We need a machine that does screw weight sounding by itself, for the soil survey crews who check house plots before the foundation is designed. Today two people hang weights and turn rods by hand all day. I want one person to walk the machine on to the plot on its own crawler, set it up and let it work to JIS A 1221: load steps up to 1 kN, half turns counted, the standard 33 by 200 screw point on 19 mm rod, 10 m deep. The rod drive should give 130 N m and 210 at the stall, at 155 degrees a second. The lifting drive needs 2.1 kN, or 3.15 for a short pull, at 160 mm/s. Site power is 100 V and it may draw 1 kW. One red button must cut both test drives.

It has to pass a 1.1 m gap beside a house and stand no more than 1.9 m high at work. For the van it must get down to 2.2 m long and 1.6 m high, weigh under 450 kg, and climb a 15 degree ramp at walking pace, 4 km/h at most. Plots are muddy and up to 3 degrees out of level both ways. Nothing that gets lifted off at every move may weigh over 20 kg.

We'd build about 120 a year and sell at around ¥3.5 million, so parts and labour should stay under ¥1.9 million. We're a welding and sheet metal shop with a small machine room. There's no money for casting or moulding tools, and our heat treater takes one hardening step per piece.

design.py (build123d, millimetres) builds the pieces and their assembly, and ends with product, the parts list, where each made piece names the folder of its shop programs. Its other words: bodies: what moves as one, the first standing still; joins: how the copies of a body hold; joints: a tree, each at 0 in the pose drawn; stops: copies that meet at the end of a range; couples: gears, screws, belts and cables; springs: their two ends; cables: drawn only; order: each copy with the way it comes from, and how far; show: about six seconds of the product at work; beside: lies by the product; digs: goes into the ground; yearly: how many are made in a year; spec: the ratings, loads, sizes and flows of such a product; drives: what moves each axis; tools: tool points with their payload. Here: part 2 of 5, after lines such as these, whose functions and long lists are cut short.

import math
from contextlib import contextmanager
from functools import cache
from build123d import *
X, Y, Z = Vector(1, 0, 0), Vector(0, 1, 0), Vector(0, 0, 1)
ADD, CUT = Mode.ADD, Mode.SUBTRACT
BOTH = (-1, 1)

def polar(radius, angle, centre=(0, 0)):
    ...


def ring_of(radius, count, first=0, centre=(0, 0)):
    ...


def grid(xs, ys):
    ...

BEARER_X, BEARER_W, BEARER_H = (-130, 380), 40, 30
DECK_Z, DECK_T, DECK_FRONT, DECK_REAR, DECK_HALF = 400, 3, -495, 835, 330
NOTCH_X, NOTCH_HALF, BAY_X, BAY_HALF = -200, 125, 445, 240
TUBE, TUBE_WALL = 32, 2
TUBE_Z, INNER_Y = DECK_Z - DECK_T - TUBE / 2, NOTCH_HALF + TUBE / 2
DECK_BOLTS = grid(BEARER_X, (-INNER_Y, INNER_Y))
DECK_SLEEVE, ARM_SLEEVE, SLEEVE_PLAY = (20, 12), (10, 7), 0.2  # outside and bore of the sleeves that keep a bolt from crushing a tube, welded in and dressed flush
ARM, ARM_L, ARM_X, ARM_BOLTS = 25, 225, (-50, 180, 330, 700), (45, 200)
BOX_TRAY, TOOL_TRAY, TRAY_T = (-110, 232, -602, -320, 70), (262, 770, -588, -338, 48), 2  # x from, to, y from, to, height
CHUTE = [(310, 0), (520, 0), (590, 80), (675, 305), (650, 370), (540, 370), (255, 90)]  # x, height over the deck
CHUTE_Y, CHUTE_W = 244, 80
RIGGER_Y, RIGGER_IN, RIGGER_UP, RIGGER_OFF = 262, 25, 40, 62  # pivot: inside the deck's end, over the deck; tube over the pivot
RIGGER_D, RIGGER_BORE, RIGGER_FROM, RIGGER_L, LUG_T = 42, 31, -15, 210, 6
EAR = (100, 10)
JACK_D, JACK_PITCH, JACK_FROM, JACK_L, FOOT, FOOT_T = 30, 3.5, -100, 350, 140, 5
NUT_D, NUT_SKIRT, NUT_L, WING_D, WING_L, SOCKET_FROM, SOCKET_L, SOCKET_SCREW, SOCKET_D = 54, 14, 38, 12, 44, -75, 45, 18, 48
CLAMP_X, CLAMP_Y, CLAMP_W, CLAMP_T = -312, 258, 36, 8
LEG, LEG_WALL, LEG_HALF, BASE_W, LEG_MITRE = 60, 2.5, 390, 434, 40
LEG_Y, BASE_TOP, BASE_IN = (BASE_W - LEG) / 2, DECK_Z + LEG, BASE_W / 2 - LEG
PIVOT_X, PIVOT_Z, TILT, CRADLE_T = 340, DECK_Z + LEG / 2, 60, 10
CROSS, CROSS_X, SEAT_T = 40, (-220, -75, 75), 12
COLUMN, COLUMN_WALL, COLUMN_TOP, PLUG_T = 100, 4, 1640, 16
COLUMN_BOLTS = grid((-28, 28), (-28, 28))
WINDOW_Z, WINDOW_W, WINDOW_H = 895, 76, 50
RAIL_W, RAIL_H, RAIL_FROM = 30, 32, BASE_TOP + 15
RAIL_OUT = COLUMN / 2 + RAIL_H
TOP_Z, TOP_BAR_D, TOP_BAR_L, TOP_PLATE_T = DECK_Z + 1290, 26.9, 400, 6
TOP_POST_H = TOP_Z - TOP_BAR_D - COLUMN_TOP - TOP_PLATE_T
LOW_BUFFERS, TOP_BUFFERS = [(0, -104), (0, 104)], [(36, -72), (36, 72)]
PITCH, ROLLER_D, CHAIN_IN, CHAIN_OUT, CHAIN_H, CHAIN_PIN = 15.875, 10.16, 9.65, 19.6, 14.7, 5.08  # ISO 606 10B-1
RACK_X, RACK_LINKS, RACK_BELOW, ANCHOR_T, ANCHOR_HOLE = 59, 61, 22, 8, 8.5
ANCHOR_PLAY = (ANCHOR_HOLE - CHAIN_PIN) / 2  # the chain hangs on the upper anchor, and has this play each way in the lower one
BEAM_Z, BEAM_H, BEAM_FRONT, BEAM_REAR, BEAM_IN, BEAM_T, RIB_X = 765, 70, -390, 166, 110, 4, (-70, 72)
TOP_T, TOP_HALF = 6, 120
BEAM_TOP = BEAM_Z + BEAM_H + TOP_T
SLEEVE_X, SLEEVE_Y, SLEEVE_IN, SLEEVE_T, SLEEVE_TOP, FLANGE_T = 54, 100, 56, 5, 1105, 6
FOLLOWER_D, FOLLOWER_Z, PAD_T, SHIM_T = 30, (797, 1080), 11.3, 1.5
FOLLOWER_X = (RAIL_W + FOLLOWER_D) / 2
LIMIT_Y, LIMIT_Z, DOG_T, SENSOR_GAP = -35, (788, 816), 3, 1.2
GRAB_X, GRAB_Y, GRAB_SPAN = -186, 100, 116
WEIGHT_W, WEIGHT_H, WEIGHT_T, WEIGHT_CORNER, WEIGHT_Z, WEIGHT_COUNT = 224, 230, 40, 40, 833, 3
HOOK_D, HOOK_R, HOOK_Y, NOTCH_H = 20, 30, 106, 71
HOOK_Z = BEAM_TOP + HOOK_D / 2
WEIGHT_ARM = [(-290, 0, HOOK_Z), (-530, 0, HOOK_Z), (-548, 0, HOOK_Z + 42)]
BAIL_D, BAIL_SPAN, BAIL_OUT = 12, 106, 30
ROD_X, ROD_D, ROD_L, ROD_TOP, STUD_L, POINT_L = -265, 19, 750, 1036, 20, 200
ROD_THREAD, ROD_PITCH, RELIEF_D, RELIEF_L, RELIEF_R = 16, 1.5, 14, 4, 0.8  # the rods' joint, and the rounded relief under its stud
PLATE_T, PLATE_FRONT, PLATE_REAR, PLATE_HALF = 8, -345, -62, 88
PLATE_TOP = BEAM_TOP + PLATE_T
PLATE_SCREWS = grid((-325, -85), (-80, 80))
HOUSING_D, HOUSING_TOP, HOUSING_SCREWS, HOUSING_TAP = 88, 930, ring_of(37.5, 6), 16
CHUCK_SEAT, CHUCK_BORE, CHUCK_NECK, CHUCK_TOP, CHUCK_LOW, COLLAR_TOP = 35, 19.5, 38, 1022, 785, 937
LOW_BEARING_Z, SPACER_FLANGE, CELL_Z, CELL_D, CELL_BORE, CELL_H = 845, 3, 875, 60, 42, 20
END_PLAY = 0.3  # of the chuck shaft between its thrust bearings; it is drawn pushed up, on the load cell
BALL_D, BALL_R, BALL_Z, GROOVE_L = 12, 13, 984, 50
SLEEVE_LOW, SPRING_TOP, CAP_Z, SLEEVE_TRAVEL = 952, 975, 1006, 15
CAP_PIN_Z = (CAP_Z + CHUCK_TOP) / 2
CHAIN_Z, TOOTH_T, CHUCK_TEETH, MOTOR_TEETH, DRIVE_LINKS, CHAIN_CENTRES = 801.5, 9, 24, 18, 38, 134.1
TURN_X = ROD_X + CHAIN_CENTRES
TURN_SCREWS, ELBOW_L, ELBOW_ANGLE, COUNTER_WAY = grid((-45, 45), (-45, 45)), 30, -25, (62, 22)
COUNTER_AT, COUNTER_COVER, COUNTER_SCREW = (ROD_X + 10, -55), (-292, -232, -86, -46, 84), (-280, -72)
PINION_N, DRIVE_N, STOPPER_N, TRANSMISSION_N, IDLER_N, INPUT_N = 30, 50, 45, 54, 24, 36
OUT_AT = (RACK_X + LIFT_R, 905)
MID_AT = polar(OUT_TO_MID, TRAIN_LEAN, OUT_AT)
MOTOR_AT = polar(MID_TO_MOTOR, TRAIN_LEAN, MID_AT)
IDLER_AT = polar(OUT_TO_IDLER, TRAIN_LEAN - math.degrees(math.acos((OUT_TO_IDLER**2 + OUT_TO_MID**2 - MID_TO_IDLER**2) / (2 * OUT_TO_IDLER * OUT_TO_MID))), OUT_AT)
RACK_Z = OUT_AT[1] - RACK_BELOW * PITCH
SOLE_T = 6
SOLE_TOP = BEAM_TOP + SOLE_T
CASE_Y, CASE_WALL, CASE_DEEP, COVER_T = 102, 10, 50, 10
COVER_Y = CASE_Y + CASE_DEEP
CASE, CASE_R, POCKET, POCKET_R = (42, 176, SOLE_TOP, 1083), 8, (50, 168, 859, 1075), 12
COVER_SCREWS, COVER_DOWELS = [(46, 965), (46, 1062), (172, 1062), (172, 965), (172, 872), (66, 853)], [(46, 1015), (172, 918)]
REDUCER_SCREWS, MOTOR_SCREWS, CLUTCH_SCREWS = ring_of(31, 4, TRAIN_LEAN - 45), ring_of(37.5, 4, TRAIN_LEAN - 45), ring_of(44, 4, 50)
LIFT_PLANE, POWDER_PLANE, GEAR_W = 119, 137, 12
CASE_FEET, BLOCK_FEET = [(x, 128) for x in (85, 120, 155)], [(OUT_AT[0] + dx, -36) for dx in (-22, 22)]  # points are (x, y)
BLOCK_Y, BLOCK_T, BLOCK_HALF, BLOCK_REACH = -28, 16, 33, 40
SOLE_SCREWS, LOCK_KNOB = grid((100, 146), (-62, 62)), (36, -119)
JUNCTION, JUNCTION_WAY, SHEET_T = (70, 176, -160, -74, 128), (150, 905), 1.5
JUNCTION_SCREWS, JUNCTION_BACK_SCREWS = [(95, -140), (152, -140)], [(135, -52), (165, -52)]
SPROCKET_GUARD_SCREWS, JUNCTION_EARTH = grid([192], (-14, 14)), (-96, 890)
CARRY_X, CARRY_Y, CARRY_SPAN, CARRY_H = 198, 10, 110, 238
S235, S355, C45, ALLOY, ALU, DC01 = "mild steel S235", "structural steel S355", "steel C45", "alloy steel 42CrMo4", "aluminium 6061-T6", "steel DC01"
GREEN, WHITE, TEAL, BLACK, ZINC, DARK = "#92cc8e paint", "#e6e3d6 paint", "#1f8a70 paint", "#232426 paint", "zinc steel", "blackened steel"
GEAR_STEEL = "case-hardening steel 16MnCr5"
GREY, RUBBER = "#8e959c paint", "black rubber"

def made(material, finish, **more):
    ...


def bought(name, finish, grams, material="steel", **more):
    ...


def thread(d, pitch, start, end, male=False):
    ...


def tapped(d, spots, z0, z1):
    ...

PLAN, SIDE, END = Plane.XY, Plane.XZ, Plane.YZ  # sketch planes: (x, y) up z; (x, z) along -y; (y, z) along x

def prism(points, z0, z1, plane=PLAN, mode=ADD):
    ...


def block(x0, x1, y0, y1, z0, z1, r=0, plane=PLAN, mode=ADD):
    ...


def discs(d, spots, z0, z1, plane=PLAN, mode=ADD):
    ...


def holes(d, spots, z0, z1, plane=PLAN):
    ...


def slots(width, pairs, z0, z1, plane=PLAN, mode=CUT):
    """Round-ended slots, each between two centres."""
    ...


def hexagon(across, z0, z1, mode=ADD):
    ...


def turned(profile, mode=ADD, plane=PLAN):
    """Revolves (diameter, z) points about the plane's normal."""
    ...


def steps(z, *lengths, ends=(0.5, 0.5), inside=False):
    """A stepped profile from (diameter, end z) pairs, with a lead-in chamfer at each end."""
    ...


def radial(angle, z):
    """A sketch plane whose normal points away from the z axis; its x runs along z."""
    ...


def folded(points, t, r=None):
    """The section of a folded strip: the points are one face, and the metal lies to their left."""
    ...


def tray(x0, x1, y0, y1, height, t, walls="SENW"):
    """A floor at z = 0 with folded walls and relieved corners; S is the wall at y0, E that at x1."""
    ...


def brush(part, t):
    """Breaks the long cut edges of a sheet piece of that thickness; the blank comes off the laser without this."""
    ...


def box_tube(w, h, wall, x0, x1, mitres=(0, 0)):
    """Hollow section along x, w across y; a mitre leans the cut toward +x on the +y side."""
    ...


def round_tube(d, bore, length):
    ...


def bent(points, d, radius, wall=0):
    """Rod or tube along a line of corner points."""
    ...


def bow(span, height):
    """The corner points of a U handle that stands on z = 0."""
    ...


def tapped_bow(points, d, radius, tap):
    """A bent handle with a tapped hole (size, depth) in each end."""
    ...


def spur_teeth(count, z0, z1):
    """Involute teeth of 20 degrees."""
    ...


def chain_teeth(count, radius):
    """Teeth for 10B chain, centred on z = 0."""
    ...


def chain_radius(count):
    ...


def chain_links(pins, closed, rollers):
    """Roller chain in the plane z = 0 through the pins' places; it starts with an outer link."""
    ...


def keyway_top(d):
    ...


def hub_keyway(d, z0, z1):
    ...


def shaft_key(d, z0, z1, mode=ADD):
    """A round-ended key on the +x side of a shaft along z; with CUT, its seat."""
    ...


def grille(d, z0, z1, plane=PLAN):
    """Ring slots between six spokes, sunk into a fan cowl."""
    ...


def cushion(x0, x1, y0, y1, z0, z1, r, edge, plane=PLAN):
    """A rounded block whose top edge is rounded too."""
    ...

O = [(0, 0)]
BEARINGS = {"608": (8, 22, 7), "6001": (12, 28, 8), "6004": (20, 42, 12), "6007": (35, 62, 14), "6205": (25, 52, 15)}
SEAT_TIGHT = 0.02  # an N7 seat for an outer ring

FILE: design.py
@made(S235, WHITE)
def make_deck_plate():
    with BuildPart() as part:
        half = [(NOTCH_X, NOTCH_HALF), (DECK_FRONT, NOTCH_HALF, 3), (DECK_FRONT, DECK_HALF, 3), (DECK_REAR, DECK_HALF, 3), (DECK_REAR, BAY_HALF, 3), (BAY_X, BAY_HALF)]
        prism(half + [(p[0], -p[1], *p[2:]) for p in half[::-1]], 0, DECK_T)
        holes(11, DECK_BOLTS, 0, DECK_T)
        holes(12.5, grid([CLAMP_X], (-CLAMP_Y, CLAMP_Y)), 0, DECK_T)
    return part.part


@made(S355, WHITE)
def make_deck_side_bar():
    """Solid, because it alone carries a rear jack past the engine bay."""
    with BuildPart() as part:
        prism([(DECK_FRONT + TUBE, -TUBE / 2), (DECK_REAR - TUBE, -TUBE / 2), (DECK_REAR, TUBE / 2), (DECK_FRONT, TUBE / 2)], -TUBE / 2, TUBE / 2)
    return part.part


@made(S235, WHITE)
def make_deck_inner_tube():
    with BuildPart() as part:
        box_tube(TUBE, TUBE, TUBE_WALL, DECK_FRONT + TUBE / 2, BAY_X - TUBE, (45, 0))
        holes(DECK_SLEEVE[0] + SLEEVE_PLAY, grid(BEARER_X, [0]), -TUBE, TUBE)
    return part.part


@made(S235, WHITE)
def make_deck_sleeve():
    with BuildPart() as part:
        round_tube(*DECK_SLEEVE, TUBE)
    return part.part


@made(S235, WHITE)
def make_deck_front_tube():
    with BuildPart() as part:
        box_tube(TUBE, TUBE, TUBE_WALL, INNER_Y, DECK_HALF - TUBE / 2, (-45, 45))
    return part.part


@made(S235, WHITE)
def make_deck_rear_tube():
    with BuildPart() as part:
        box_tube(TUBE, TUBE, TUBE_WALL, BAY_HALF, DECK_HALF - TUBE / 2, (0, -45))
    return part.part


@made(S235, WHITE)
def make_deck_cross_tube():
    with BuildPart() as part:
        box_tube(TUBE, TUBE, TUBE_WALL, TUBE - DECK_HALF, DECK_HALF - TUBE)
    return part.part


@made(S235, WHITE)
def make_deck_notch_tube():
    with BuildPart() as part:
        box_tube(TUBE, TUBE, TUBE_WALL, -NOTCH_HALF, NOTCH_HALF)
    return part.part


@made(S235, WHITE)
def make_tray_arm():
    with BuildPart() as part:
        box_tube(ARM, ARM, TUBE_WALL, 0, ARM_L)
        holes(ARM_SLEEVE[0] + SLEEVE_PLAY, grid(ARM_BOLTS, [0]), -ARM, ARM)
    return part.part


@made(S235, WHITE)
def make_arm_sleeve():
    with BuildPart() as part:
        round_tube(*ARM_SLEEVE, ARM)
    return part.part


def tray_bolts(arms):
    return grid(arms, [-DECK_HALF - along for along in ARM_BOLTS])


@made(S235, WHITE)
def make_box_tray(brushed=True):
    with BuildPart() as part:
        tray(*BOX_TRAY, TRAY_T)
        if brushed:
            brush(part, TRAY_T)
        holes(6.6, tray_bolts(ARM_X[:2]), 0, TRAY_T)
    return part.part


@made(S235, WHITE)
def make_tool_tray(brushed=True):
    with BuildPart() as part:
        tray(*TOOL_TRAY, TRAY_T)
        if brushed:
            brush(part, TRAY_T)
        holes(6.6, tray_bolts(ARM_X[2:]), 0, TRAY_T)
    return part.part


@made(S235, WHITE)
def make_chute_side(brushed=True):
    with BuildPart() as part:
        prism([(*p, 12 * (p[1] > 300)) for p in CHUTE], 0, TRAY_T)
        if brushed:
            brush(part, TRAY_T)
    return part.part


@made(S235, WHITE)
def make_chute_back():
    with BuildPart() as part:
        prism(folded([(CHUTE[1][0] + 1, 2), CHUTE[2], (CHUTE[3][0] - 6, CHUTE[3][1] - 12)], TRAY_T), 0, CHUTE_W, SIDE)
    return part.part


@made(S235, WHITE)
def make_chute_front():
    with BuildPart() as part:
        prism(folded([(CHUTE[6][0] + 40, CHUTE[6][1] + 37), (CHUTE[6][0] + 2, CHUTE[6][1]), (CHUTE[0][0], 2)], TRAY_T), 0, CHUTE_W, SIDE)
    return part.part


WEIGHT_RAIL = bow(245, 80), 10, 20  # corner points, diameter, bend radius


@made(S235, WHITE)
def make_weight_rail():
    with BuildPart() as part:
        bent(*WEIGHT_RAIL)
    return part.part


TIE_LOOP = bow(56, 34), 8, 18


@made(S235, WHITE)
def make_tie_loop():
    with BuildPart() as part:
        bent(*TIE_LOOP)
    return part.part


@made(S235, WHITE)
def make_tie_plate():
    with BuildPart() as part:
        prism([(-55, -30), (55, -30), (55, 117, 54), (-55, 117, 54)], 0, LUG_T)
        holes(40, [(0, 62)], 0, LUG_T)
    return part.part


@made(S235, WHITE)
def make_cradle_lug():
    with BuildPart() as part:
        prism([(-26, -LEG / 2), (26, -LEG / 2), (22, 22, 20), (-22, 22, 20)], 0, CRADLE_T)
        holes(16.2, O, 0, CRADLE_T)
    return part.part


@made(S235, WHITE)
def make_tapped_cradle_lug():
    with BuildPart() as part:
        prism([(-26, -LEG / 2), (26, -LEG / 2), (22, 22, 20), (-22, 22, 20)], 0, CRADLE_T)
        holes(12, O, 0, CRADLE_T)
    return part.part


PIVOT_GRIP = LEG + 2 + CRADLE_T


@bought(f"shoulder screw 16 x {PIVOT_GRIP}, M12", DARK, 150, threads=[thread(12, 1.75, (0, 0, -PIVOT_GRIP), (0, 0, -PIVOT_GRIP - 12), True)])
def make_pivot_screw():
    with BuildPart() as part:
        turned(steps(-PIVOT_GRIP - 12, (12, -PIVOT_GRIP), (15.98, 0), (24, 11), ends=(1, 1)))
        hexagon(8, 5, 11, CUT)
    return part.part


CLAMP_TOP = LEG + 4 + CLAMP_T


@made(S355, ZINC)
def make_leg_clamp():
    with BuildPart() as part:
        reach = CLAMP_Y - LEG_Y
        prism(folded([(-20, 0), (34, 0), (34, CLAMP_TOP - CLAMP_T), (reach + 14, CLAMP_TOP - CLAMP_T)], CLAMP_T, 15), -CLAMP_W / 2, CLAMP_W / 2, SIDE)
        holes(12.5, O, 0, CLAMP_T)
        holes(8, [(reach, 0)], LEG, CLAMP_TOP)
    return part.part


@made(S235, WHITE)
def make_clamp_backing():
    with BuildPart() as part:
        block(-30, 30, INNER_Y + TUBE / 2, DECK_HALF - TUBE, 0, LUG_T)
        holes(12.5, [(0, CLAMP_Y)], 0, LUG_T)
    return part.part


@bought("eye screw M8 x 16, ring 18", ZINC, 28, threads=[thread(8, 1.25, (0, 0, 0), (0, 0, -16), True)])
def make_eye_screw():
    with BuildPart() as part:
        turned(steps(-16, (8, 0), (15, 5), ends=(0.6, 1)))
        with Locations(Pos(0, 0, 17) * Rot(0, 90, 0)):
            Torus(12, 3)
    return part.part


# ================================================================ outrigger: origin at its pivot, x outward
RIGGER_UNDER = RIGGER_OFF - RIGGER_D / 2


@made(S235, WHITE)
def make_pivot_lug():
    with BuildPart() as part:
        prism([(-22, -RIGGER_UP), (22, -RIGGER_UP), (18, 18, 16), (-18, 18, 16)], 0, LUG_T)
        holes(12.3, O, 0, LUG_T)
    return part.part


@made(S235, WHITE)
def make_socket_post():
    """Carries the socket; its nose stops the tube as it swings up."""
    with BuildPart() as part:
        prism([(-55, -RIGGER_UP), (-30, -RIGGER_UP), (-30, 22, 6), (-8, 32), (-8, RIGGER_UNDER), (-26, RIGGER_UNDER), (-26, RIGGER_OFF - SOCKET_D / 2), (-55, RIGGER_OFF - SOCKET_D / 2)], 0, LUG_T)
    return part.part


@made(S235, WHITE)
def make_jack_socket():
    with BuildPart() as part:
        round_tube(SOCKET_D, RIGGER_BORE, SOCKET_L)
        holes(8, O, 0, SOCKET_D, radial(0, SOCKET_SCREW))
    return part.part


@made(S235, WHITE)
def make_lock_lug():
    with BuildPart() as part:
        top = TUBE_Z - TUBE / 2 - DECK_Z - RIGGER_UP
        prism([(EAR[1] - 15, top), (EAR[1] - 15, -EAR[0] - 17, 12), (EAR[1] + 15, -EAR[0] - 17, 12), (EAR[1] + 15, top)], 0, 10)
        holes(16, [(EAR[1], -EAR[0])], 0, 10)
    return part.part


PLUNGER = "index plunger M16, pin 8, with rest position"


@bought(PLUNGER, ZINC, 40, threads=[thread(16, 2, (0, 0, 0), (0, 0, -10), True)])
def make_plunger_body():
    with BuildPart() as part:
        discs(16, O, -10, 0)
        hexagon(19, 0, 14)
        holes(8.1, O, -10, 14)
    return part.part


@bought(PLUNGER, "black plastic", 25)
def make_plunger_pin():
    with BuildPart() as part:
        turned([(7, -9.9), (8, -9.4), (8, 21), (16, 21), (16, 28), (25, 31), (25, 38, 3)])
    return part.part


RIGGER_TUBE = steps(0, (RIGGER_D, RIGGER_L - 10.2), (38, RIGGER_L - 3.8), (RIGGER_D, RIGGER_L))


@made(S235, WHITE)
def make_outrigger_tube():
    with BuildPart() as part:
        turned(RIGGER_TUBE)
        holes(RIGGER_BORE, O, 0, RIGGER_L)
    return part.part


@made(S235, WHITE)
def make_outrigger_fin():
    """Its straight edge lands on the deck when the outrigger stands upright."""
    with BuildPart() as part:
        prism([(-4, RIGGER_UNDER), (-19, 4, 14), (-14, -18, 12), (14, -18, 12), (RIGGER_UP, 10, 3), (RIGGER_UP, RIGGER_UNDER)], 0, LUG_T)
        holes(12.3, O, 0, LUG_T)
    return part.part


@made(S235, WHITE)
def make_outrigger_ear():
    with BuildPart() as part:
        prism([(EAR[0] - 16, RIGGER_UNDER), (EAR[0] - 16, EAR[1] - 16, 15), (EAR[0] + 16, EAR[1] - 16, 15), (EAR[0] + 16, RIGGER_UNDER)], 0, LUG_T)
        holes(9, [EAR], 0, LUG_T)
    return part.part


JACK_NUT = steps(-NUT_SKIRT, (NUT_D, NUT_L - NUT_SKIRT), ends=(1.5, 3))
JACK_NUT_BORE = steps(-NUT_SKIRT, (RIGGER_D + 0.4, 0), (JACK_D, NUT_L - NUT_SKIRT), ends=(0.5, 0), inside=True)


@made(S235, DARK, threads=[thread(JACK_D, JACK_PITCH, (0, 0, 0), (0, 0, NUT_L - NUT_SKIRT))])
def make_jack_nut():
    with BuildPart() as part:
        turned(JACK_NUT)
        turned(JACK_NUT_BORE, CUT)
        holes(6, O, 0, NUT_D, radial(90, -7))
    return part.part


@made(S235, DARK)
def make_nut_wing():
    with BuildPart() as part:
        discs(WING_D, O, 0, WING_L)
    return part.part


@bought(f"stud bolt DIN 976 M{JACK_D} x {JACK_L}, 4.8, unplated", DARK, 1640, S235, threads=[thread(JACK_D, JACK_PITCH, (0, 0, 0), (0, 0, JACK_L), True)])
def make_jack_screw():
    with BuildPart() as part:
        turned(steps(0, (JACK_D, JACK_L), ends=(2, 1)))
    return part.part


@made(S235, DARK)
def make_jack_foot():
    with BuildPart() as part:
        block(-FOOT / 2, FOOT / 2, -FOOT / 2, FOOT / 2, 0, FOOT_T, 6)
        holes(11, grid((-45, 45), (-45, 45)), 0, FOOT_T)
    return part.part


# ================================================================ base and column
LEG_END = LEG_HALF - LEG / 2 * math.tan(math.radians(LEG_MITRE))


@made(S235, GREEN)
def make_leg():
    """The rear end is cut back so that it clears the deck as the column tilts."""
    with BuildPart() as part:
        box_tube(LEG, LEG, LEG_WALL, -LEG_HALF, LEG_END, (0, LEG_MITRE))
        holes(16.2, [(PIVOT_X, 0)], -LEG, LEG)
    return part.part


@made(S235, GREEN)
def make_cross_member():
    with BuildPart() as part:
        box_tube(CROSS, CROSS, LEG_WALL, -BASE_IN, BASE_IN)
    return part.part


@made(S235, GREEN)
def make_column_seat():
    with BuildPart() as part:
        block(CROSS_X[1] + CROSS / 2, CROSS_X[2] - CROSS / 2, -BASE_IN, BASE_IN, 0, SEAT_T)
        holes(13, COLUMN_BOLTS, 0, SEAT_T)
        holes(6, LOW_BUFFERS, 0, SEAT_T)
    return part.part


@made(S235, GREEN)
def make_rod_guide():
    with BuildPart() as part:
        root = CROSS_X[0] - CROSS / 2
        prism([(root, -70), (root, 70), (ROD_X - 40, 45, 8), (ROD_X - 40, -45, 8)], 0, LUG_T)
        slots(36, [((ROD_X, 0), (ROD_X - 60, 0))], 0, LUG_T)
    return part.part


@made(S235, GREEN)
def make_column():
    with BuildPart() as part:
        box_tube(COLUMN, COLUMN, COLUMN_WALL, BASE_TOP, COLUMN_TOP)
        block(WINDOW_Z - WINDOW_H / 2, WINDOW_Z + WINDOW_H / 2, -WINDOW_W / 2, WINDOW_W / 2, 0, COLUMN, 15, mode=CUT)
    return part.part


@made(S235, GREEN)
def make_column_plug():
    with BuildPart() as part:
        half = COLUMN / 2 - COLUMN_WALL - 0.15
        block(-half, half, -half, half, 0, PLUG_T, 6)
        holes(12, COLUMN_BOLTS, 0, PLUG_T)
    return part.part


@made(S355, "dark grey steel")
def make_rail():
    with BuildPart() as part:
        block(-RAIL_W / 2, RAIL_W / 2, -RAIL_H / 2, RAIL_H / 2, RAIL_FROM, COLUMN_TOP)
    return part.part


@made(S355, GREEN)
def make_chain_anchor():
    with BuildPart() as part:
        prism([(COLUMN / 2 - RACK_X, -7), (9, -7, 5), (9, 20, 5), (COLUMN / 2 - RACK_X, 45)], 0, ANCHOR_T)
        holes(ANCHOR_HOLE, [(0, ANCHOR_PLAY)], 0, ANCHOR_T)
    return part.part


@made(S235, GREEN)
def make_chain_bed(brushed=True):
    """Backs the chain, so that the sprocket can't push it out of mesh."""
    with BuildPart() as part:
        block(-10, 10, RACK_Z + PITCH, RACK_Z + (RACK_LINKS - 1) * PITCH, 0, SHEET_T)
        if brushed:
            brush(part, SHEET_T)
    return part.part


@bought(f"roller chain 10B-1, {RACK_LINKS} pitches, with connecting links, used as a rack", DARK, 900)
def make_rack_chain():
    with BuildPart() as part:
        pins = [(0, k * PITCH) for k in range(RACK_LINKS + 1)]
        chain_links(pins, False, pins[1:-1])
    return part.part


@made(S235, GREEN)
def make_limit_dog():
    with BuildPart() as part:
        block(-9, 9, -12, 12, 0, DOG_T, 2)
    return part.part


@made(S235, GREEN)
def make_top_plate():
    with BuildPart() as part:
        block(-COLUMN / 2, COLUMN / 2, -RAIL_OUT - 3, RAIL_OUT + 3, 0, TOP_PLATE_T, 8)
        holes(13, COLUMN_BOLTS, 0, TOP_PLATE_T)
        holes(6, TOP_BUFFERS, 0, TOP_PLATE_T)
    return part.part


@made(S235, GREEN)
def make_top_post():
    with BuildPart() as part:
        box_tube(20, 20, TUBE_WALL, 0, TOP_POST_H)
    return part.part


@made(S235, GREEN)
def make_top_bar():
    with BuildPart() as part:
        round_tube(TOP_BAR_D, TOP_BAR_D - 4, TOP_BAR_L)
    return part.part


@bought(f"end plug for tube {TOP_BAR_D} x 2", "black plastic", 3, "polyethylene")
def make_top_bar_plug():
    with BuildPart() as part:
        turned(steps(-13, (TOP_BAR_D - 3.96, 0), (TOP_BAR_D, 3), ends=(1, 1.5)))
        holes(TOP_BAR_D - 8, O, -13, 0)
    return part.part


# ================================================================ carriage
@made(S235, GREEN)
def make_beam_side(brushed=True):
    with BuildPart() as part:
        block(BEAM_FRONT, BEAM_REAR, BEAM_Z, BEAM_Z + BEAM_H, 0, BEAM_T)
        if brushed:
            brush(part, BEAM_T)
        holes(24, grid((-FOLLOWER_X, FOLLOWER_X), FOLLOWER_Z[:1]), 0, BEAM_T)
    return part.part


@made(S235, GREEN)
def make_beam_rib():
    with BuildPart() as part:
        block(-BEAM_IN, BEAM_IN, BEAM_Z, BEAM_Z + BEAM_H, 0, BEAM_T)
    return part.part


@made(S235, GREEN)
def make_sensor_rib():
    with BuildPart() as part:
        block(-BEAM_IN, BEAM_IN, BEAM_Z, BEAM_Z + BEAM_H, 0, BEAM_T)
        holes(12, grid([LIMIT_Y], LIMIT_Z), 0, BEAM_T)
    return part.part


LIMIT_WAY = (128, -92)  # the limit switches' leads rise here


@made(S235, GREEN)
def make_beam_top():
    with BuildPart() as part:
        ear = [(8, TOP_HALF), (20, TOP_HALF + 14, 6), (52, TOP_HALF + 14, 6), (64, TOP_HALF)]
        prism([(BEAM_FRONT, TOP_HALF, 4), *ear, (BEAM_REAR, TOP_HALF, 4), (BEAM_REAR, -TOP_HALF, 4), *[(p[0], -p[1], *p[2:]) for p in ear[::-1]], (BEAM_FRONT, -TOP_HALF, 4)], 0, TOP_T)
        block(ROD_X - 72, -76, -71, 71, 0, TOP_T, 8, mode=CUT)
        block(-SLEEVE_X - 0.15, SLEEVE_X + 0.15, -SLEEVE_Y - 0.15, SLEEVE_Y + 0.15, 0, TOP_T, 8, mode=CUT)
        block(0, RIB_X[1] - 1, -15, 15, 0, TOP_T, 4, mode=CUT)
        holes(6, [*PLATE_SCREWS, LOCK_KNOB], 0, TOP_T)
        holes(6.6, SOLE_SCREWS, 0, TOP_T)
        holes(14, [LIMIT_WAY], 0, TOP_T)
        holes(6.6, grid((GRAB_X - GRAB_SPAN / 2, GRAB_X + GRAB_SPAN / 2), (-GRAB_Y, GRAB_Y)), 0, TOP_T)
    return part.part


@bought("cable bush for a 14 mm hole, bore 11, 15 long", "black plastic", 1.2, "PA6")
def make_cable_bush():
    with BuildPart() as part:
        turned(steps(-2, (18, 0), (14.04, 15)))
        holes(11, O, -2, 15)
    return part.part


@made(S235, GREEN)
def make_sleeve_channel():
    with BuildPart() as part:
        prism(folded([(SLEEVE_X, SLEEVE_IN), (SLEEVE_X, SLEEVE_Y), (-SLEEVE_X, SLEEVE_Y), (-SLEEVE_X, SLEEVE_IN)], SLEEVE_T), BEAM_Z, SLEEVE_TOP - FLANGE_T)
        holes(12.05, grid((-FOLLOWER_X, FOLLOWER_X), FOLLOWER_Z), -SLEEVE_Y, SLEEVE_T - SLEEVE_Y, SIDE)
    return part.part


@made(S235, GREEN)
def make_sleeve_front():
    with BuildPart() as part:
        block(-68, 68, BEAM_TOP, SLEEVE_TOP - FLANGE_T, 0, BEAM_T)
    return part.part


@made(S235, GREEN)
def make_sleeve_flange():
    with BuildPart() as part:
        half = [(-72, 82, 5), (-SLEEVE_X, SLEEVE_Y + 1, 5), (SLEEVE_X + 2, SLEEVE_Y + 1, 5), (SLEEVE_X + 4, 50, 8), (84, 24, 8)]
        prism(half + [(x, -y, r) for x, y, r in half[::-1]], 0, FLANGE_T)
        block(-COLUMN / 2 - 3, COLUMN / 2 + 4, -COLUMN / 2 - 3, COLUMN / 2 + 3, 0, FLANGE_T, 4, mode=CUT)
        block(-RAIL_W / 2 - 3, RAIL_W / 2 + 3, -RAIL_OUT - 3, RAIL_OUT + 3, 0, FLANGE_T, 3, mode=CUT)
        block(0, RIB_X[1] - 1, -14, 14, 0, FLANGE_T, 4, mode=CUT)
    return part.part


PAD_HALF = (42, 18)


@made("phosphor bronze", "bronze")
def make_guide_pad():
    """Spaces two followers from the sleeve, and slides on the rail's outer face between them."""
    with BuildPart() as part:
        block(-PAD_HALF[0], PAD_HALF[0], -PAD_HALF[1], PAD_HALF[1], 0, PAD_T, 3)
        holes(12.1, [(-FOLLOWER_X, 0), (FOLLOWER_X, 0)], 0, PAD_T)
    return part.part


@made(DC01, ZINC)
def make_pad_shim():
    """Cut from the sheet that leaves the pad 0.2 clear of the rail."""
    with BuildPart() as part:
        block(-PAD_HALF[0], PAD_HALF[0], -PAD_HALF[1], PAD_HALF[1], 0, SHIM_T, 3)
        holes(12.5, [(-FOLLOWER_X, 0), (FOLLOWER_X, 0)], 0, SHIM_T)
    return part.part


# Each stud is 0.6 eccentric and is turned until its roller meets the rail; drawn concentric
FOLLOWER = "eccentric cam follower CFES12, 30 x 14, stud M12 x 1.5"


@bought(FOLLOWER, DARK, 45, threads=[thread(12, 1.5, (0, 0, 12), (0, 0, 25), True)])
def make_follower_stud():
    with BuildPart() as part:
        turned(steps(-15.2, (21, -14.7), (15, -0.5), (21, 0), (12, 25), ends=(0, 1)))
        hexagon(6, 20, 25, CUT)
    return part.part


@bought(FOLLOWER, "steel", 50)
def make_follower_roller():
    with BuildPart() as part:
        turned(steps(-14.6, (FOLLOWER_D - 0.04, -0.6)))
        holes(15.05, O, -15, 0)
    return part.part


@made(S355, DARK)
def make_weight_arm():
    with BuildPart() as part:
        bent(WEIGHT_ARM, HOOK_D, HOOK_R)
    return part.part


@made(S235, "#756d64 paint")
def make_weight():
    """It hangs on the arms by a notch in each side."""
    with BuildPart() as part:
        w, h, c = WEIGHT_W / 2, WEIGHT_H / 2, WEIGHT_CORNER
        prism([(sx * x, sy * y, 12) for sx, sy in ((1, 1), (-1, 1), (-1, -1), (1, -1)) for x, y in [(w, h - c), (w - c, h)][:: sx * sy]], 0, WEIGHT_T)
        top = HOOK_Z + HOOK_D / 2 - WEIGHT_Z
        for s in BOTH:
            block(s * (HOOK_Y - HOOK_D / 2 - 2), s * (w + 20), top - NOTCH_H, top, 0, WEIGHT_T, 6, mode=CUT)
    return part.part


WEIGHT_BAIL = bow(BAIL_SPAN, BAIL_OUT), BAIL_D, 18


@made(S235, BLACK)
def make_weight_bail():
    with BuildPart() as part:
        bent(*WEIGHT_BAIL)
    return part.part


GRAB_HANDLE = bow(GRAB_SPAN, 40), 12, 18, (6, 13)


@made(S235, ZINC)
def make_grab_handle():
    with BuildPart() as part:
        tapped_bow(*GRAB_HANDLE)
    return part.part


@bought("inductive proximity switch M12 x 1, 2 mm range, 24 V, NPN", "nickel", 30, "brass", threads=[thread(12, 1, (0, 0, 0), (0, 0, 44), True)])
def make_proximity_switch():
    with BuildPart() as part:
        turned(steps(0, (12, 44), (9, 50)))
    return part.part

# ================================================================ chuck: origin on the floor under the rod
@made(S235, DARK)
def make_chuck_plate():
    with BuildPart() as part:
        block(PLATE_FRONT, PLATE_REAR, -PLATE_HALF, PLATE_HALF, 0, PLATE_T, 10)
        holes(BEARINGS["6007"][1], [(ROD_X, 0)], 0, PLATE_T)
        holes(6.6, [(ROD_X + x, y) for x, y in HOUSING_SCREWS], 0, PLATE_T)
        holes(46, [(TURN_X, 0)], 0, PLATE_T)
        slots(9, [((TURN_X + x - 2, y), (TURN_X + x + 2, y)) for x, y in TURN_SCREWS], 0, PLATE_T)
        holes(7, PLATE_SCREWS, 0, PLATE_T)
        holes(12, [COUNTER_AT], 0, PLATE_T)
        holes(5, [COUNTER_SCREW], 0, PLATE_T)
    return part.part


THRUST = "thrust ball bearing 51108, 40 x 60 x 13"
THRUST_BALL_BEARING_BORE = 40  # bore of the shaft washer
THRUST_BALL_BEARING_OD = 60  # outside diameter of the housing washer
THRUST_BALL_BEARING_H = 13  # height
THRUST_BALL_BEARING_HB = 42  # bore of the housing washer, clear of the shaft
THRUST_BALL_BEARING_R = 0.6  # smallest corner radius of the washers
THRUST_BALL_BEARING_BALL = 7.144  # ball diameter
THRUST_BALL_BEARING_N = 19  # balls

LOW_BEARING_TOP, TOP_BEARING_Z = LOW_BEARING_Z + BEARINGS["6007"][2], HOUSING_TOP - BEARINGS["6007"][2]
WEB_Z, CELL_LEAD = CELL_Z + CELL_H, (-90, CELL_Z + 10)
LEAD_WAY_W, LEAD_WAY_R, LEAD_WAY_TOP = 10, 38, CELL_LEAD[1] + 4  # the groove up which the cell's lead passes as the cell goes in
LEAD_WAY = [polar(r, CELL_LEAD[0]) for r in (CELL_D / 2 - LEAD_WAY_W / 2 - 1, LEAD_WAY_R - LEAD_WAY_W / 2)]
HOUSING = steps(PLATE_TOP, (HOUSING_D, HOUSING_TOP), ends=(0.5, 3))
HOUSING_SEAT = BEARINGS["6007"][1]
THRUST_ROOM, WEB_BORE, RING_FLOAT = CELL_D + 0.4, CELL_BORE + 1, 1
WEB_TOP = TOP_BEARING_Z - SPACER_FLANGE - END_PLAY - THRUST_BALL_BEARING_H
HOUSING_BORE = steps(PLATE_TOP, (HOUSING_SEAT, LOW_BEARING_TOP + RING_FLOAT), (THRUST_ROOM, WEB_Z), (WEB_BORE, WEB_TOP), (THRUST_ROOM, TOP_BEARING_Z - RING_FLOAT), (HOUSING_SEAT, HOUSING_TOP), inside=True)


@made(S235, DARK)
def make_chuck_housing():
    with BuildPart() as part:
        turned(HOUSING)
        turned(HOUSING_BORE, CUT)
        holes(6, HOUSING_SCREWS, PLATE_TOP, PLATE_TOP + HOUSING_TAP)
        slots(LEAD_WAY_W, [LEAD_WAY], PLATE_TOP, LEAD_WAY_TOP)
        holes(6, O, 20, HOUSING_D, radial(*CELL_LEAD))
    return part.part


CHUCK_THREAD, CHUCK_KEY, CHUCK_JOURNAL, CHUCK_GUIDE = (CHUCK_LOW, 795), (800.5, 828.5), CHUCK_SEAT + 0.01, CHUCK_NECK - 0.08
CHUCK_SHAFT = steps(CHUCK_LOW, (CHUCK_SEAT, CHUCK_THREAD[1]), (32.6, 798), (CHUCK_JOURNAL, HOUSING_TOP), (43, HOUSING_TOP + 2), (52, COLLAR_TOP), (CHUCK_GUIDE, CHUCK_TOP), ends=(1.2, 0.5))
CHUCK_SHAFT_BORE = steps(CHUCK_LOW, (CHUCK_BORE, CHUCK_TOP), ends=(1, 1), inside=True)
BALL_ANGLES, CAP_PIN_ANGLES, BALL_HOLE, BALL_LIP, CAP_PIN_FROM = (0, 120, 240), (90, 270), BALL_D + 0.2, 9.5, 12.5


@made(ALLOY, "steel")
def make_chuck_shaft():
    """Each ball hole ends in the drill's cone, which keeps the ball when the rod is out."""
    with BuildPart() as part:
        turned(CHUCK_SHAFT)
        turned(CHUCK_SHAFT_BORE, CUT)
        for angle in BALL_ANGLES:
            turned([(0, BALL_LIP - 0.3 * BALL_HOLE), (BALL_HOLE, BALL_LIP), (BALL_HOLE, CHUCK_NECK)], CUT, radial(angle, BALL_Z))
        for angle in CAP_PIN_ANGLES:
            holes(6.1, O, CAP_PIN_FROM, CHUCK_NECK, radial(angle, CAP_PIN_Z))
        shaft_key(CHUCK_SEAT, *CHUCK_KEY, CUT)
    return part.part


CHUCK_SLEEVE = [(118, SLEEVE_LOW), (120, SLEEVE_LOW + 1), (120, SLEEVE_LOW + 5), (118, SLEEVE_LOW + 6), (73, SLEEVE_LOW + 6), (70, SLEEVE_LOW + 7.5), (70, SLEEVE_LOW + 14), (58, SLEEVE_LOW + 20), (58, CAP_Z - 1), (56, CAP_Z)]
CHUCK_SLEEVE_BORE = [(49, SLEEVE_LOW), (48, SLEEVE_LOW + 0.5), (48, SPRING_TOP - 0.8), (46.4, SPRING_TOP), (CHUCK_NECK, SPRING_TOP), (CHUCK_NECK, BALL_Z + 7), (45, BALL_Z + 10.5), (45, CAP_Z)]


@made(GEAR_STEEL, DARK)
def make_chuck_sleeve():
    """Its land holds the balls in the rod's grooves; pushed down, its recess lets them out."""
    with BuildPart() as part:
        turned(CHUCK_SLEEVE)
        turned(CHUCK_SLEEVE_BORE, CUT)
    return part.part


SPRING_D, SPRING_WIRE, SPRING_COILS, SPRING_FREE = 46, 2.5, 4, 80


@made("spring steel", DARK)
def make_chuck_spring():
    with BuildPart() as part:
        round_tube(SPRING_D, SPRING_D - 2 * SPRING_WIRE, SPRING_TOP - COLLAR_TOP)
    return part.part


CHUCK_CAP = steps(CAP_Z, (56, CAP_PIN_Z - 2), (51.5, CAP_PIN_Z + 2), (56, CHUCK_TOP), ends=(0.5, 2))
CHUCK_CAP_BORE = steps(CAP_Z, (CHUCK_NECK, CHUCK_TOP), inside=True)


@made(C45, DARK)
def make_chuck_cap():
    with BuildPart() as part:
        turned(CHUCK_CAP)
        turned(CHUCK_CAP_BORE, CUT)
        for angle in CAP_PIN_ANGLES:
            holes(6.1, O, 0, 30, radial(angle, CAP_PIN_Z))
    return part.part


@bought("ORING 50x3", RUBBER, 1.5, "rubber NBR")
def make_cap_ring():
    with BuildPart() as part:
        Torus(26.5, 1.5)
    return part.part


@bought(f"BALL {BALL_D}", "steel", 7)
def make_chuck_ball():
    with BuildPart() as part:
        Sphere(BALL_D / 2)
    return part.part


SPROCKET_TOP, FLAG_T, FLAG_R = 825, 4, 62
FLAG_TOP = SPROCKET_TOP + FLAG_T
SPACER_SIZE, LONG_SPACER_H = (43, CHUCK_SEAT + 0.2), LOW_BEARING_Z - FLAG_TOP


@made(S235, ZINC)
def make_counter_flag():
    """Its two vanes pass under the proximity switch, one for each half turn."""
    with BuildPart() as part:
        discs(2 * FLAG_R, O, 0, FLAG_T)
        for s in BOTH:
            prism([(-70, s * 16), (-36, s * 16, 4), (-20, s * 30, 4), (20, s * 30, 4), (36, s * 16, 4), (70, s * 16), (70, s * 70), (-70, s * 70)], 0, FLAG_T, mode=CUT)
        holes(CHUCK_SEAT + 0.3, O, 0, FLAG_T)
        block(0, keyway_top(CHUCK_SEAT), -5.15, 5.15, 0, FLAG_T, mode=CUT)
    return part.part


def spacer_profile(height, inside):
    return steps(0, (SPACER_SIZE[inside], height), ends=(0.3, 0.3), inside=inside)


SPACER_H, SPACER_LAND, SPACER_FLANGE_D = (TOP_BEARING_Z - LOW_BEARING_TOP) / 2, 1, 52
BEARING_SPACER = steps(0, (SPACER_SIZE[0], SPACER_LAND), (SPACER_FLANGE_D, SPACER_FLANGE), (THRUST_BALL_BEARING_BORE - 0.05, SPACER_H), ends=(0.2, 0.4))
BEARING_SPACER_BORE = steps(0, (CHUCK_SEAT + 0.1, SPACER_H), ends=(0.3, 0.3), inside=True)


@made(S235, "steel")
def make_bearing_spacer():
    """A flanged sleeve that carries a thrust bearing. The two meet end to end inside the load cell, and take the nut's force past it."""
    with BuildPart() as part:
        turned(BEARING_SPACER)
        turned(BEARING_SPACER_BORE, CUT)
    return part.part


@made(S235, "steel")
def make_sprocket_spacer():
    with BuildPart() as part:
        turned(spacer_profile(LONG_SPACER_H, 0))
        turned(spacer_profile(LONG_SPACER_H, 1), CUT)
    return part.part


def thrust_ball_bearing_helper(bore, outside):
    with BuildPart() as washer:
        Cylinder(outside / 2, (THRUST_BALL_BEARING_H - 0.55 * THRUST_BALL_BEARING_BALL) / 2, align=(Align.CENTER, Align.CENTER, Align.MIN))
        Cylinder(bore / 2, THRUST_BALL_BEARING_H, mode=Mode.SUBTRACT)
        fillet(washer.edges().filter_by(GeomType.CIRCLE).group_by(Axis.Z)[0], THRUST_BALL_BEARING_R)
        with Locations((0, 0, THRUST_BALL_BEARING_H / 2 + 0.02 * THRUST_BALL_BEARING_BALL - 0.02)):
            Torus((THRUST_BALL_BEARING_BORE + THRUST_BALL_BEARING_OD) / 4, 0.52 * THRUST_BALL_BEARING_BALL, mode=Mode.SUBTRACT)  # the groove that the balls run in
    return washer.part


@bought(THRUST, "ground steel", 44.4, "bearing steel 100Cr6")
def make_thrust_ball_bearing_housing_washer():
    return thrust_ball_bearing_helper(THRUST_BALL_BEARING_HB, THRUST_BALL_BEARING_OD)


@bought(THRUST, "bright steel", 30, "bearing steel 100Cr6")
def make_thrust_ball_bearing_balls():
    with BuildPart() as balls:
        Cylinder((THRUST_BALL_BEARING_BORE + THRUST_BALL_BEARING_OD) / 4 + 0.58 * THRUST_BALL_BEARING_BALL, 0.35 * THRUST_BALL_BEARING_BALL)  # the cage
        Cylinder((THRUST_BALL_BEARING_BORE + THRUST_BALL_BEARING_OD) / 4 - 0.58 * THRUST_BALL_BEARING_BALL, THRUST_BALL_BEARING_H, mode=Mode.SUBTRACT)
        with PolarLocations((THRUST_BALL_BEARING_BORE + THRUST_BALL_BEARING_OD) / 4, THRUST_BALL_BEARING_N):
            Sphere(THRUST_BALL_BEARING_BALL / 2)
    return Pos(0, 0, THRUST_BALL_BEARING_H / 2) * balls.part


@bought(THRUST, "ground steel", 45.6, "bearing steel 100Cr6")
def make_thrust_ball_bearing_shaft_washer():
    return Location((0, 0, THRUST_BALL_BEARING_H), (180, 0, 0)) * thrust_ball_bearing_helper(THRUST_BALL_BEARING_BORE, THRUST_BALL_BEARING_OD - 0.2)


@bought(f"washer load cell 5 kN, {CELL_D} x {CELL_BORE} x {CELL_H}, 350 ohm bridge", "stainless steel", 180)
def make_load_cell():
    with BuildPart() as part:
        round_tube(CELL_D, CELL_BORE, CELL_H)
    return part.part


@bought("bearing lock nut KM7, M35 x 1.5, self-locking", "steel", 55, threads=[thread(35, 1.5, (0, 0, 0), (0, 0, 8))])
def make_chuck_nut():
    with BuildPart() as part:
        round_tube(52, CHUCK_SEAT, 8)
        holes(5, ring_of(26, 4), 0, 8)
    return part.part


@bought(f"sprocket 10B-1, {CHUCK_TEETH} teeth, bore 35, keyway 10", "steel", 1000, C45)
def make_chuck_sprocket():
    with BuildPart() as part:
        chain_teeth(CHUCK_TEETH, chain_radius(CHUCK_TEETH))
        turned(steps(0, (58, SPROCKET_TOP - CHAIN_Z)))
        holes(CHUCK_SEAT, O, -10, 40)
        hub_keyway(CHUCK_SEAT, -10, 40)
    return part.part


@bought(f"sprocket 10B-1, {MOTOR_TEETH} teeth, bore 52", "steel", 620, C45)
def make_motor_sprocket():
    with BuildPart() as part:
        chain_teeth(MOTOR_TEETH, chain_radius(MOTOR_TEETH))
        turned(steps(-TOOTH_T / 2, (70, 30 - TOOTH_T / 2)))
        holes(51.97, O, -10, 40)
    return part.part


@bought("one-way clutch bearing CSK25P, 25 x 52 x 15, 85 N m", "steel", 150)
def make_turning_freewheel():
    with BuildPart() as part:
        turned(steps(0, (52, 15)))
        holes(25, O, 0, 15)
        hub_keyway(25, 0, 15)
    return part.part


def drive_chain_pins():
    """Round the chuck's sprocket at the origin and the motor's on +x."""
    big, small = chain_radius(CHUCK_TEETH), chain_radius(MOTOR_TEETH)
    leave = math.degrees(math.acos((big - small) / CHAIN_CENTRES))
    on_big, on_small = (180 - leave) * CHUCK_TEETH / 360, leave * MOTOR_TEETH / 360
    a, b, last, half = Vector(polar(big, leave)), Vector(polar(small, leave, (CHAIN_CENTRES, 0))), DRIVE_LINKS // 2, []
    for k in range(last + 1):
        if k <= on_big:
            half.append(polar(big, 180 - 360 * k / CHUCK_TEETH))
        elif last - k <= on_small:
            half.append(polar(small, 360 * (last - k) / MOTOR_TEETH, (CHAIN_CENTRES, 0)))
        else:
            p = a + (b - a) * ((k - on_big) / (last - on_big - on_small))
            half.append((p.X, p.Y))
    return half + [(x, -y) for x, y in half[-2:0:-1]]


@bought(f"roller chain 10B-1, simplex, {DRIVE_LINKS} pitches", DARK, 560)
def make_drive_chain():
    with BuildPart() as part:
        chain_links(drive_chain_pins(), True, drive_chain_pins())
    return part.part


def finned_motor(z0, z1, z2):
    """A ribbed stator from z0 to z1, and a square fan cowl up to z2."""
    discs(94, O, z0, z1)
    with Locations((0, 0, (z0 + z1) / 2)):
        with PolarLocations(49, 32):
            Box(9, 3, z1 - z0)
    cushion(-55.5, 55.5, -55.5, 55.5, z1, z2, 26, 12)
    grille(76, z2 - 4, z2)

TURN_MOTOR = "three-phase geared brake motor 0.4 kW, 200 V, 1730 rpm, 50:1, spring brake 4 N m 24 V with hand release, shaft 25"


@bought(TURN_MOTOR, "#70777e paint", 9600, "cast aluminium", threads=tapped(8, TURN_SCREWS, 0, 16))
def make_turning_motor():
    with BuildPart() as part:
        block(-55, 55, -55, 55, 0, 16, 8)
        turned([(104, 16), (104, 52), (110, 54), (110, 62), (100, 66), (100, 80), (109, 82), (109, 88)])
        finned_motor(88, 186, 288)
        discs(8, [(0, 250)], -88, -50, SIDE)  # the brake's hand release
        block(-26, 26, 140, 205, 36, 74, 4, SIDE)
        block(-44, 44, 124, 222, 74, 80, 10, SIDE)
        cushion(-38, 38, 130, 216, 80, 114, 10, 8, SIDE)
        discs(26, [(8, -94)], 106, 134)
        discs(20, O, 0, ELBOW_L, Plane((8, -94, 118), Z, (*polar(1, ELBOW_ANGLE), 0)))
        holes(32.1, O, 0, 50)
        holes(8, TURN_SCREWS, 0, 16)
    return part.part


TURN_SHAFT_END = CHAIN_Z - TOOTH_T / 2 - PLATE_TOP


@bought(TURN_MOTOR, "steel", 500, threads=tapped(10, O, TURN_SHAFT_END, TURN_SHAFT_END + 22))
def make_turning_motor_shaft():
    with BuildPart() as part:
        turned(steps(TURN_SHAFT_END, (25, TURN_SHAFT_END + 30), (32, 49), ends=(1, 0)))
        shaft_key(25, TURN_SHAFT_END + 1, TURN_SHAFT_END + 29)
        holes(10, O, TURN_SHAFT_END, TURN_SHAFT_END + 22)
    return part.part


def grommet(hole, bore, flange):
    """For sheet from z = 0 up."""
    turned(steps(-2, (flange, 0), (hole, SHEET_T), (flange, SHEET_T + 2), ends=(0.6, 0.6)))
    holes(bore, O, -2, SHEET_T + 2)


@bought("open cable grommet, hole 14, bore 10, sheet 1.5", RUBBER, 1.1, "rubber")
def make_small_grommet():
    with BuildPart() as part:
        grommet(14, 10, 18)
    return part.part


@bought("open cable grommet, hole 20, bore 15, sheet 1.5", RUBBER, 2.1, "rubber")
def make_large_grommet():
    with BuildPart() as part:
        grommet(20, 15, 25)
    return part.part


@made(DC01, GREEN)
def make_counter_cover():
    """Folded from its outer face: x along the beam, y down."""
    with BuildPart() as part:
        x0, x1, y0, y1, height = COUNTER_COVER
        tray(x0, x1, -height, 0, y1 - y0, SHEET_T, "SEW")
        holes(5.5, [(COUNTER_SCREW[0], COUNTER_SCREW[1] - y0)], height - SHEET_T, height, SIDE)
        holes(14, [(-COUNTER_WAY[0], COUNTER_WAY[1])], x1 - SHEET_T, x1, END)
    return part.part


SPACER_TUBE = (10, 6)


@made(S235, GREEN)
def make_cover_post():
    with BuildPart() as part:
        round_tube(*SPACER_TUBE, COUNTER_COVER[4] - SHEET_T)
    return part.part


GUARD_FLOOR = (BEAM_FRONT + BEAM_T + 1, RIB_X[0] - 1, 1 - BEAM_IN, BEAM_IN - 1)
GUARD_LUG_L, GUARD_LUG_Y = 24, 80
GUARD_LUGS = [(BEAM_FRONT + BEAM_T + GUARD_LUG_L / 2, 0), (RIB_X[0] - GUARD_LUG_L / 2, -GUARD_LUG_Y), (RIB_X[0] - GUARD_LUG_L / 2, GUARD_LUG_Y)]


@made(DC01, GREEN)
def make_chain_guard():
    """Closes the beam under the chuck's chain."""
    with BuildPart() as part:
        block(*GUARD_FLOOR, 0, SHEET_T, 3)
        holes(ROD_D + 5, [(ROD_X, 0)], 0, SHEET_T)
        holes(5.5, GUARD_LUGS, 0, SHEET_T)
    return part.part


@made(S235, GREEN)
def make_guard_lug():
    with BuildPart() as part:
        prism([(-GUARD_LUG_L / 2, -10), (GUARD_LUG_L / 2, -10, 5), (GUARD_LUG_L / 2, 10, 5), (-GUARD_LUG_L / 2, 10)], 0, LUG_T)
        holes(5, O, 0, LUG_T)
    return part.part


ROD_LOW, SOCKET_DEEP, GROOVE_R = ROD_TOP - ROD_L, STUD_L + 4, BALL_R - 0.05
RELIEF_TOP = ROD_TOP + RELIEF_L
ROD = steps(ROD_LOW, (ROD_D, ROD_TOP), (RELIEF_D, RELIEF_TOP), (ROD_THREAD, ROD_TOP + STUD_L), ends=(0.2, 1.2))
SOCKET_MOUTH = RELIEF_D + 2 * RELIEF_R  # a socket's first thread is countersunk to this, clear of the relief's radius


@made(ALLOY, DARK, threads=[thread(ROD_THREAD, ROD_PITCH, (0, 0, RELIEF_TOP), (0, 0, ROD_TOP + STUD_L), True), thread(ROD_THREAD, ROD_PITCH, (0, 0, ROD_LOW), (0, 0, ROD_LOW + SOCKET_DEEP))])
def make_rod():
    """From bar quenched and tempered to 34 to 38 HRC. Rods are screwed together dry, shoulder to shoulder."""
    with BuildPart() as part:
        turned(ROD)
        fillet(part.edges().filter_by(GeomType.CIRCLE).filter_by(lambda edge: math.isclose(2 * edge.radius, RELIEF_D)), RELIEF_R)
        holes(ROD_THREAD, O, ROD_LOW, ROD_LOW + SOCKET_DEEP)
        for angle in BALL_ANGLES:
            turned([(0, BALL_Z - GROOVE_L - 6), (BALL_D, BALL_Z - GROOVE_L - 6, 5.99), (BALL_D, BALL_Z + 6, 5.99), (0, BALL_Z + 6)], CUT, Plane((*polar(GROOVE_R, angle), 0), (*polar(1, angle), 0), Z))
    return part.part


KNOCKING_CAP = [(30, 0), (36, 3), (36, 42), (56, 46), (56, 54), (50, 58), (30, 60)]


@made(C45, DARK, threads=[thread(ROD_THREAD, ROD_PITCH, (0, 0, 0), (0, 0, SOCKET_DEEP))])
def make_knocking_cap():
    with BuildPart() as part:
        turned(KNOCKING_CAP)
        holes(ROD_THREAD, O, 0, SOCKET_DEEP)
    return part.part


@bought(f"screw point JIS A 1221, 33 x 200, M{ROD_THREAD} x {ROD_PITCH}", DARK, 520, "hardened steel", threads=[thread(ROD_THREAD, ROD_PITCH, (0, 0, 0), (0, 0, STUD_L), True)])
def make_screw_point():
    """A square pyramid with one twist to the right."""
    with BuildPart() as part:
        for k in range(21):
            down = POINT_L * k / 20
            across = 20 + 13 * down / 50 if down < 50 else 33 - 31 * ((down - 50) / (POINT_L - 50)) ** 1.4
            with BuildSketch(PLAN.offset(-down)):
                RegularPolygon(across / 2, 4, rotation=-360 * k / 20)
        loft()
        turned(steps(-4, (ROD_D, 0), (ROD_THREAD, STUD_L), ends=(0, 1)))
    return part.part


# ================================================================ lift unit
# Its plates and cases are drawn in (x, -z) and rise along +y; wheels and shafts have their axis along +y.
def seen(spots, centre=(0, 0)):
    return [(centre[0] + x, -centre[1] - z) for x, z in spots]

CARRY_FEET = [(CARRY_X, CARRY_Y + s * CARRY_SPAN / 2) for s in BOTH]


@made(S235, GREEN)
def make_lift_sole():
    with BuildPart() as part:
        prism([(20, -134, 10), (66, -134), (66, -162, 4), (180, -162, 4), (180, -70, 8), (212, -58, 8), (212, 78, 8), (180, 92, 8), (180, COVER_Y, 4), (42, COVER_Y, 4), (42, 134), (20, 134, 10),
               (20, 103, 4), (57, 103, 2), (57, 15), (72, 15, 4), (72, -15, 4), (57, -15), (57, -103, 2), (20, -103, 4)], 0, SOLE_T)
        holes(6, SOLE_SCREWS, 0, SOLE_T)
        holes(6.6, [LOCK_KNOB], 0, SOLE_T)
        holes(5.5, JUNCTION_SCREWS, 0, SOLE_T)
        holes(4, JUNCTION_BACK_SCREWS + SPROCKET_GUARD_SCREWS, 0, SOLE_T)
        holes(14, [LIMIT_WAY], 0, SOLE_T)
        holes(9, CARRY_FEET, 0, SOLE_T)
        for spot in CASE_FEET + BLOCK_FEET:
            with Locations(Plane((*spot, 0), X, -Z)):
                CounterSinkHole(3.3, 6.72, SOLE_T, 90)
    return part.part


@made(DC01, GREEN)
def make_sprocket_guard():
    with BuildPart() as part:
        x, z, tail = OUT_AT[0] + 45, OUT_AT[1] + 45, SPROCKET_GUARD_SCREWS[0][0] + 8
        prism(folded([(SLEEVE_X + 3, z), (x, z), (x, SOLE_TOP), (tail, SOLE_TOP)], SHEET_T), 2 - CASE_Y, -ENCODER_Y - 2, SIDE)
        block(0, RIB_X[1] - 1, -13, 13, z - 1, z + 3, mode=CUT)
        for s in BOTH:
            block(x - 1, tail + 1, s * 24, s * 110, SOLE_TOP - 1, SOLE_TOP + 6, mode=CUT)
        holes(4.5, SPROCKET_GUARD_SCREWS, SOLE_TOP, SOLE_TOP + SHEET_T)
    return part.part


@bought("knurled knob screw M6 x 12, head 28", ZINC, 70, threads=[thread(6, 1, (0, 0, 0), (0, 0, -12), True)])
def make_lock_knob():
    with BuildPart() as part:
        turned([(5, -12), (6, -11.5), (6, 0), (28, 0), (28, 16), (14, 18), (14, 28), (26, 30), (26, 38, 3)])
    return part.part


SEAT_D, SEAT_DEEP, SEAT_LIP = BEARINGS["6001"][1] - SEAT_TIGHT, BEARINGS["6001"][2], 23
PILOT_D, CLUTCH_PILOT, COVER_TAP, DOWEL_DEEP, BLOCK_LIP, BLOCK_TAP = 44, 30, 13, 8, 36, 14


@made(ALU, "aluminium")
def make_gear_case():
    with BuildPart() as part:
        block(CASE[0], CASE[1], -CASE[3], -CASE[2], 0, CASE_DEEP, CASE_R)
        block(POCKET[0], POCKET[1], -POCKET[3], -POCKET[2], CASE_WALL, CASE_DEEP, POCKET_R, mode=CUT)
        holes(SEAT_LIP, seen([OUT_AT, MID_AT]), 0, CASE_WALL)
        holes(SEAT_D, seen([OUT_AT, MID_AT]), CASE_WALL - SEAT_DEEP, CASE_WALL)
        holes(PILOT_D, seen([MOTOR_AT]), 0, CASE_WALL)
        holes(5.5, seen(REDUCER_SCREWS, OUT_AT), 0, CASE_WALL)
        holes(6.6, seen(MOTOR_SCREWS, MOTOR_AT), 0, CASE_WALL)
        holes(4, seen(COVER_SCREWS), CASE_DEEP - COVER_TAP, CASE_DEEP)
        holes(4, seen(COVER_DOWELS), CASE_DEEP - DOWEL_DEEP, CASE_DEEP)
        holes(6, [(x, y - CASE_Y) for x, y in CASE_FEET], CASE[2], POCKET[2] + POCKET_R, SIDE)  # right through into the pocket
    return part.part


@made(ALU, "aluminium")
def make_gear_cover():
    with BuildPart() as part:
        block(CASE[0], CASE[1], -CASE[3], -CASE[2], 0, COVER_T, CASE_R)
        holes(SEAT_LIP, seen([MID_AT]), 0, COVER_T)
        holes(SEAT_D, seen([MID_AT]), 0, SEAT_DEEP)
        holes(CLUTCH_PILOT, seen([OUT_AT]), 0, COVER_T)
        holes(10, seen([IDLER_AT]), 0, COVER_T)
        holes(5, seen(CLUTCH_SCREWS, OUT_AT), 0, COVER_T)
        holes(4.5, seen(COVER_SCREWS), 0, COVER_T)
        holes(4.05, seen(COVER_DOWELS), 0, COVER_T)
    return part.part


ENCODER_SCREWS = [(-27, 0), (27, 0)]


@made(ALU, "aluminium")
def make_bearing_block():
    """Carries the outer end of the sprocket's shaft, and the encoder."""
    with BuildPart() as part:
        low = OUT_AT[1] - SOLE_TOP
        prism([(-BLOCK_HALF, low), (-BLOCK_HALF, -BLOCK_REACH, 5), (BLOCK_REACH, -BLOCK_REACH, 5), (BLOCK_REACH, low)], 0, BLOCK_T)
        holes(BLOCK_LIP, O, 0, BLOCK_T)
        holes(BEARINGS["6004"][1] - SEAT_TIGHT, O, BLOCK_T - BEARINGS["6004"][2], BLOCK_T)
        holes(4, ENCODER_SCREWS, 0, BLOCK_T)
        holes(6, [(x - OUT_AT[0], BLOCK_T / 2) for x, y in BLOCK_FEET], -low, BLOCK_TAP - low, SIDE)
    return part.part


# Teeth, face width, bore, and the shaft size of the keyway.
GEARS = {"motor_pinion": (PINION_N, GEAR_W, 13.97, 14), "drive_gear": (DRIVE_N, GEAR_W, 12, 12), "stopper_gear": (STOPPER_N, 20, 31.97, 0),
         "transmission_gear": (TRANSMISSION_N, 14, 12, 12), "idler_gear": (IDLER_N, GEAR_W, 22.03, 0), "input_gear": (INPUT_N, GEAR_W, 21.97, 22)}


def spur_gear(count, width, bore, keyed):
    spur_teeth(count, 0, width)
    turned(steps(0, (bore, width), ends=(0.4, 0.4), inside=True), CUT)
    if keyed:
        hub_keyway(keyed, 0, width)


@made(GEAR_STEEL, "steel")
def make_motor_pinion():
    with BuildPart() as part:
        spur_gear(*GEARS["motor_pinion"])
    return part.part


@made(GEAR_STEEL, "steel")
def make_drive_gear():
    with BuildPart() as part:
        spur_gear(*GEARS["drive_gear"])
    return part.part
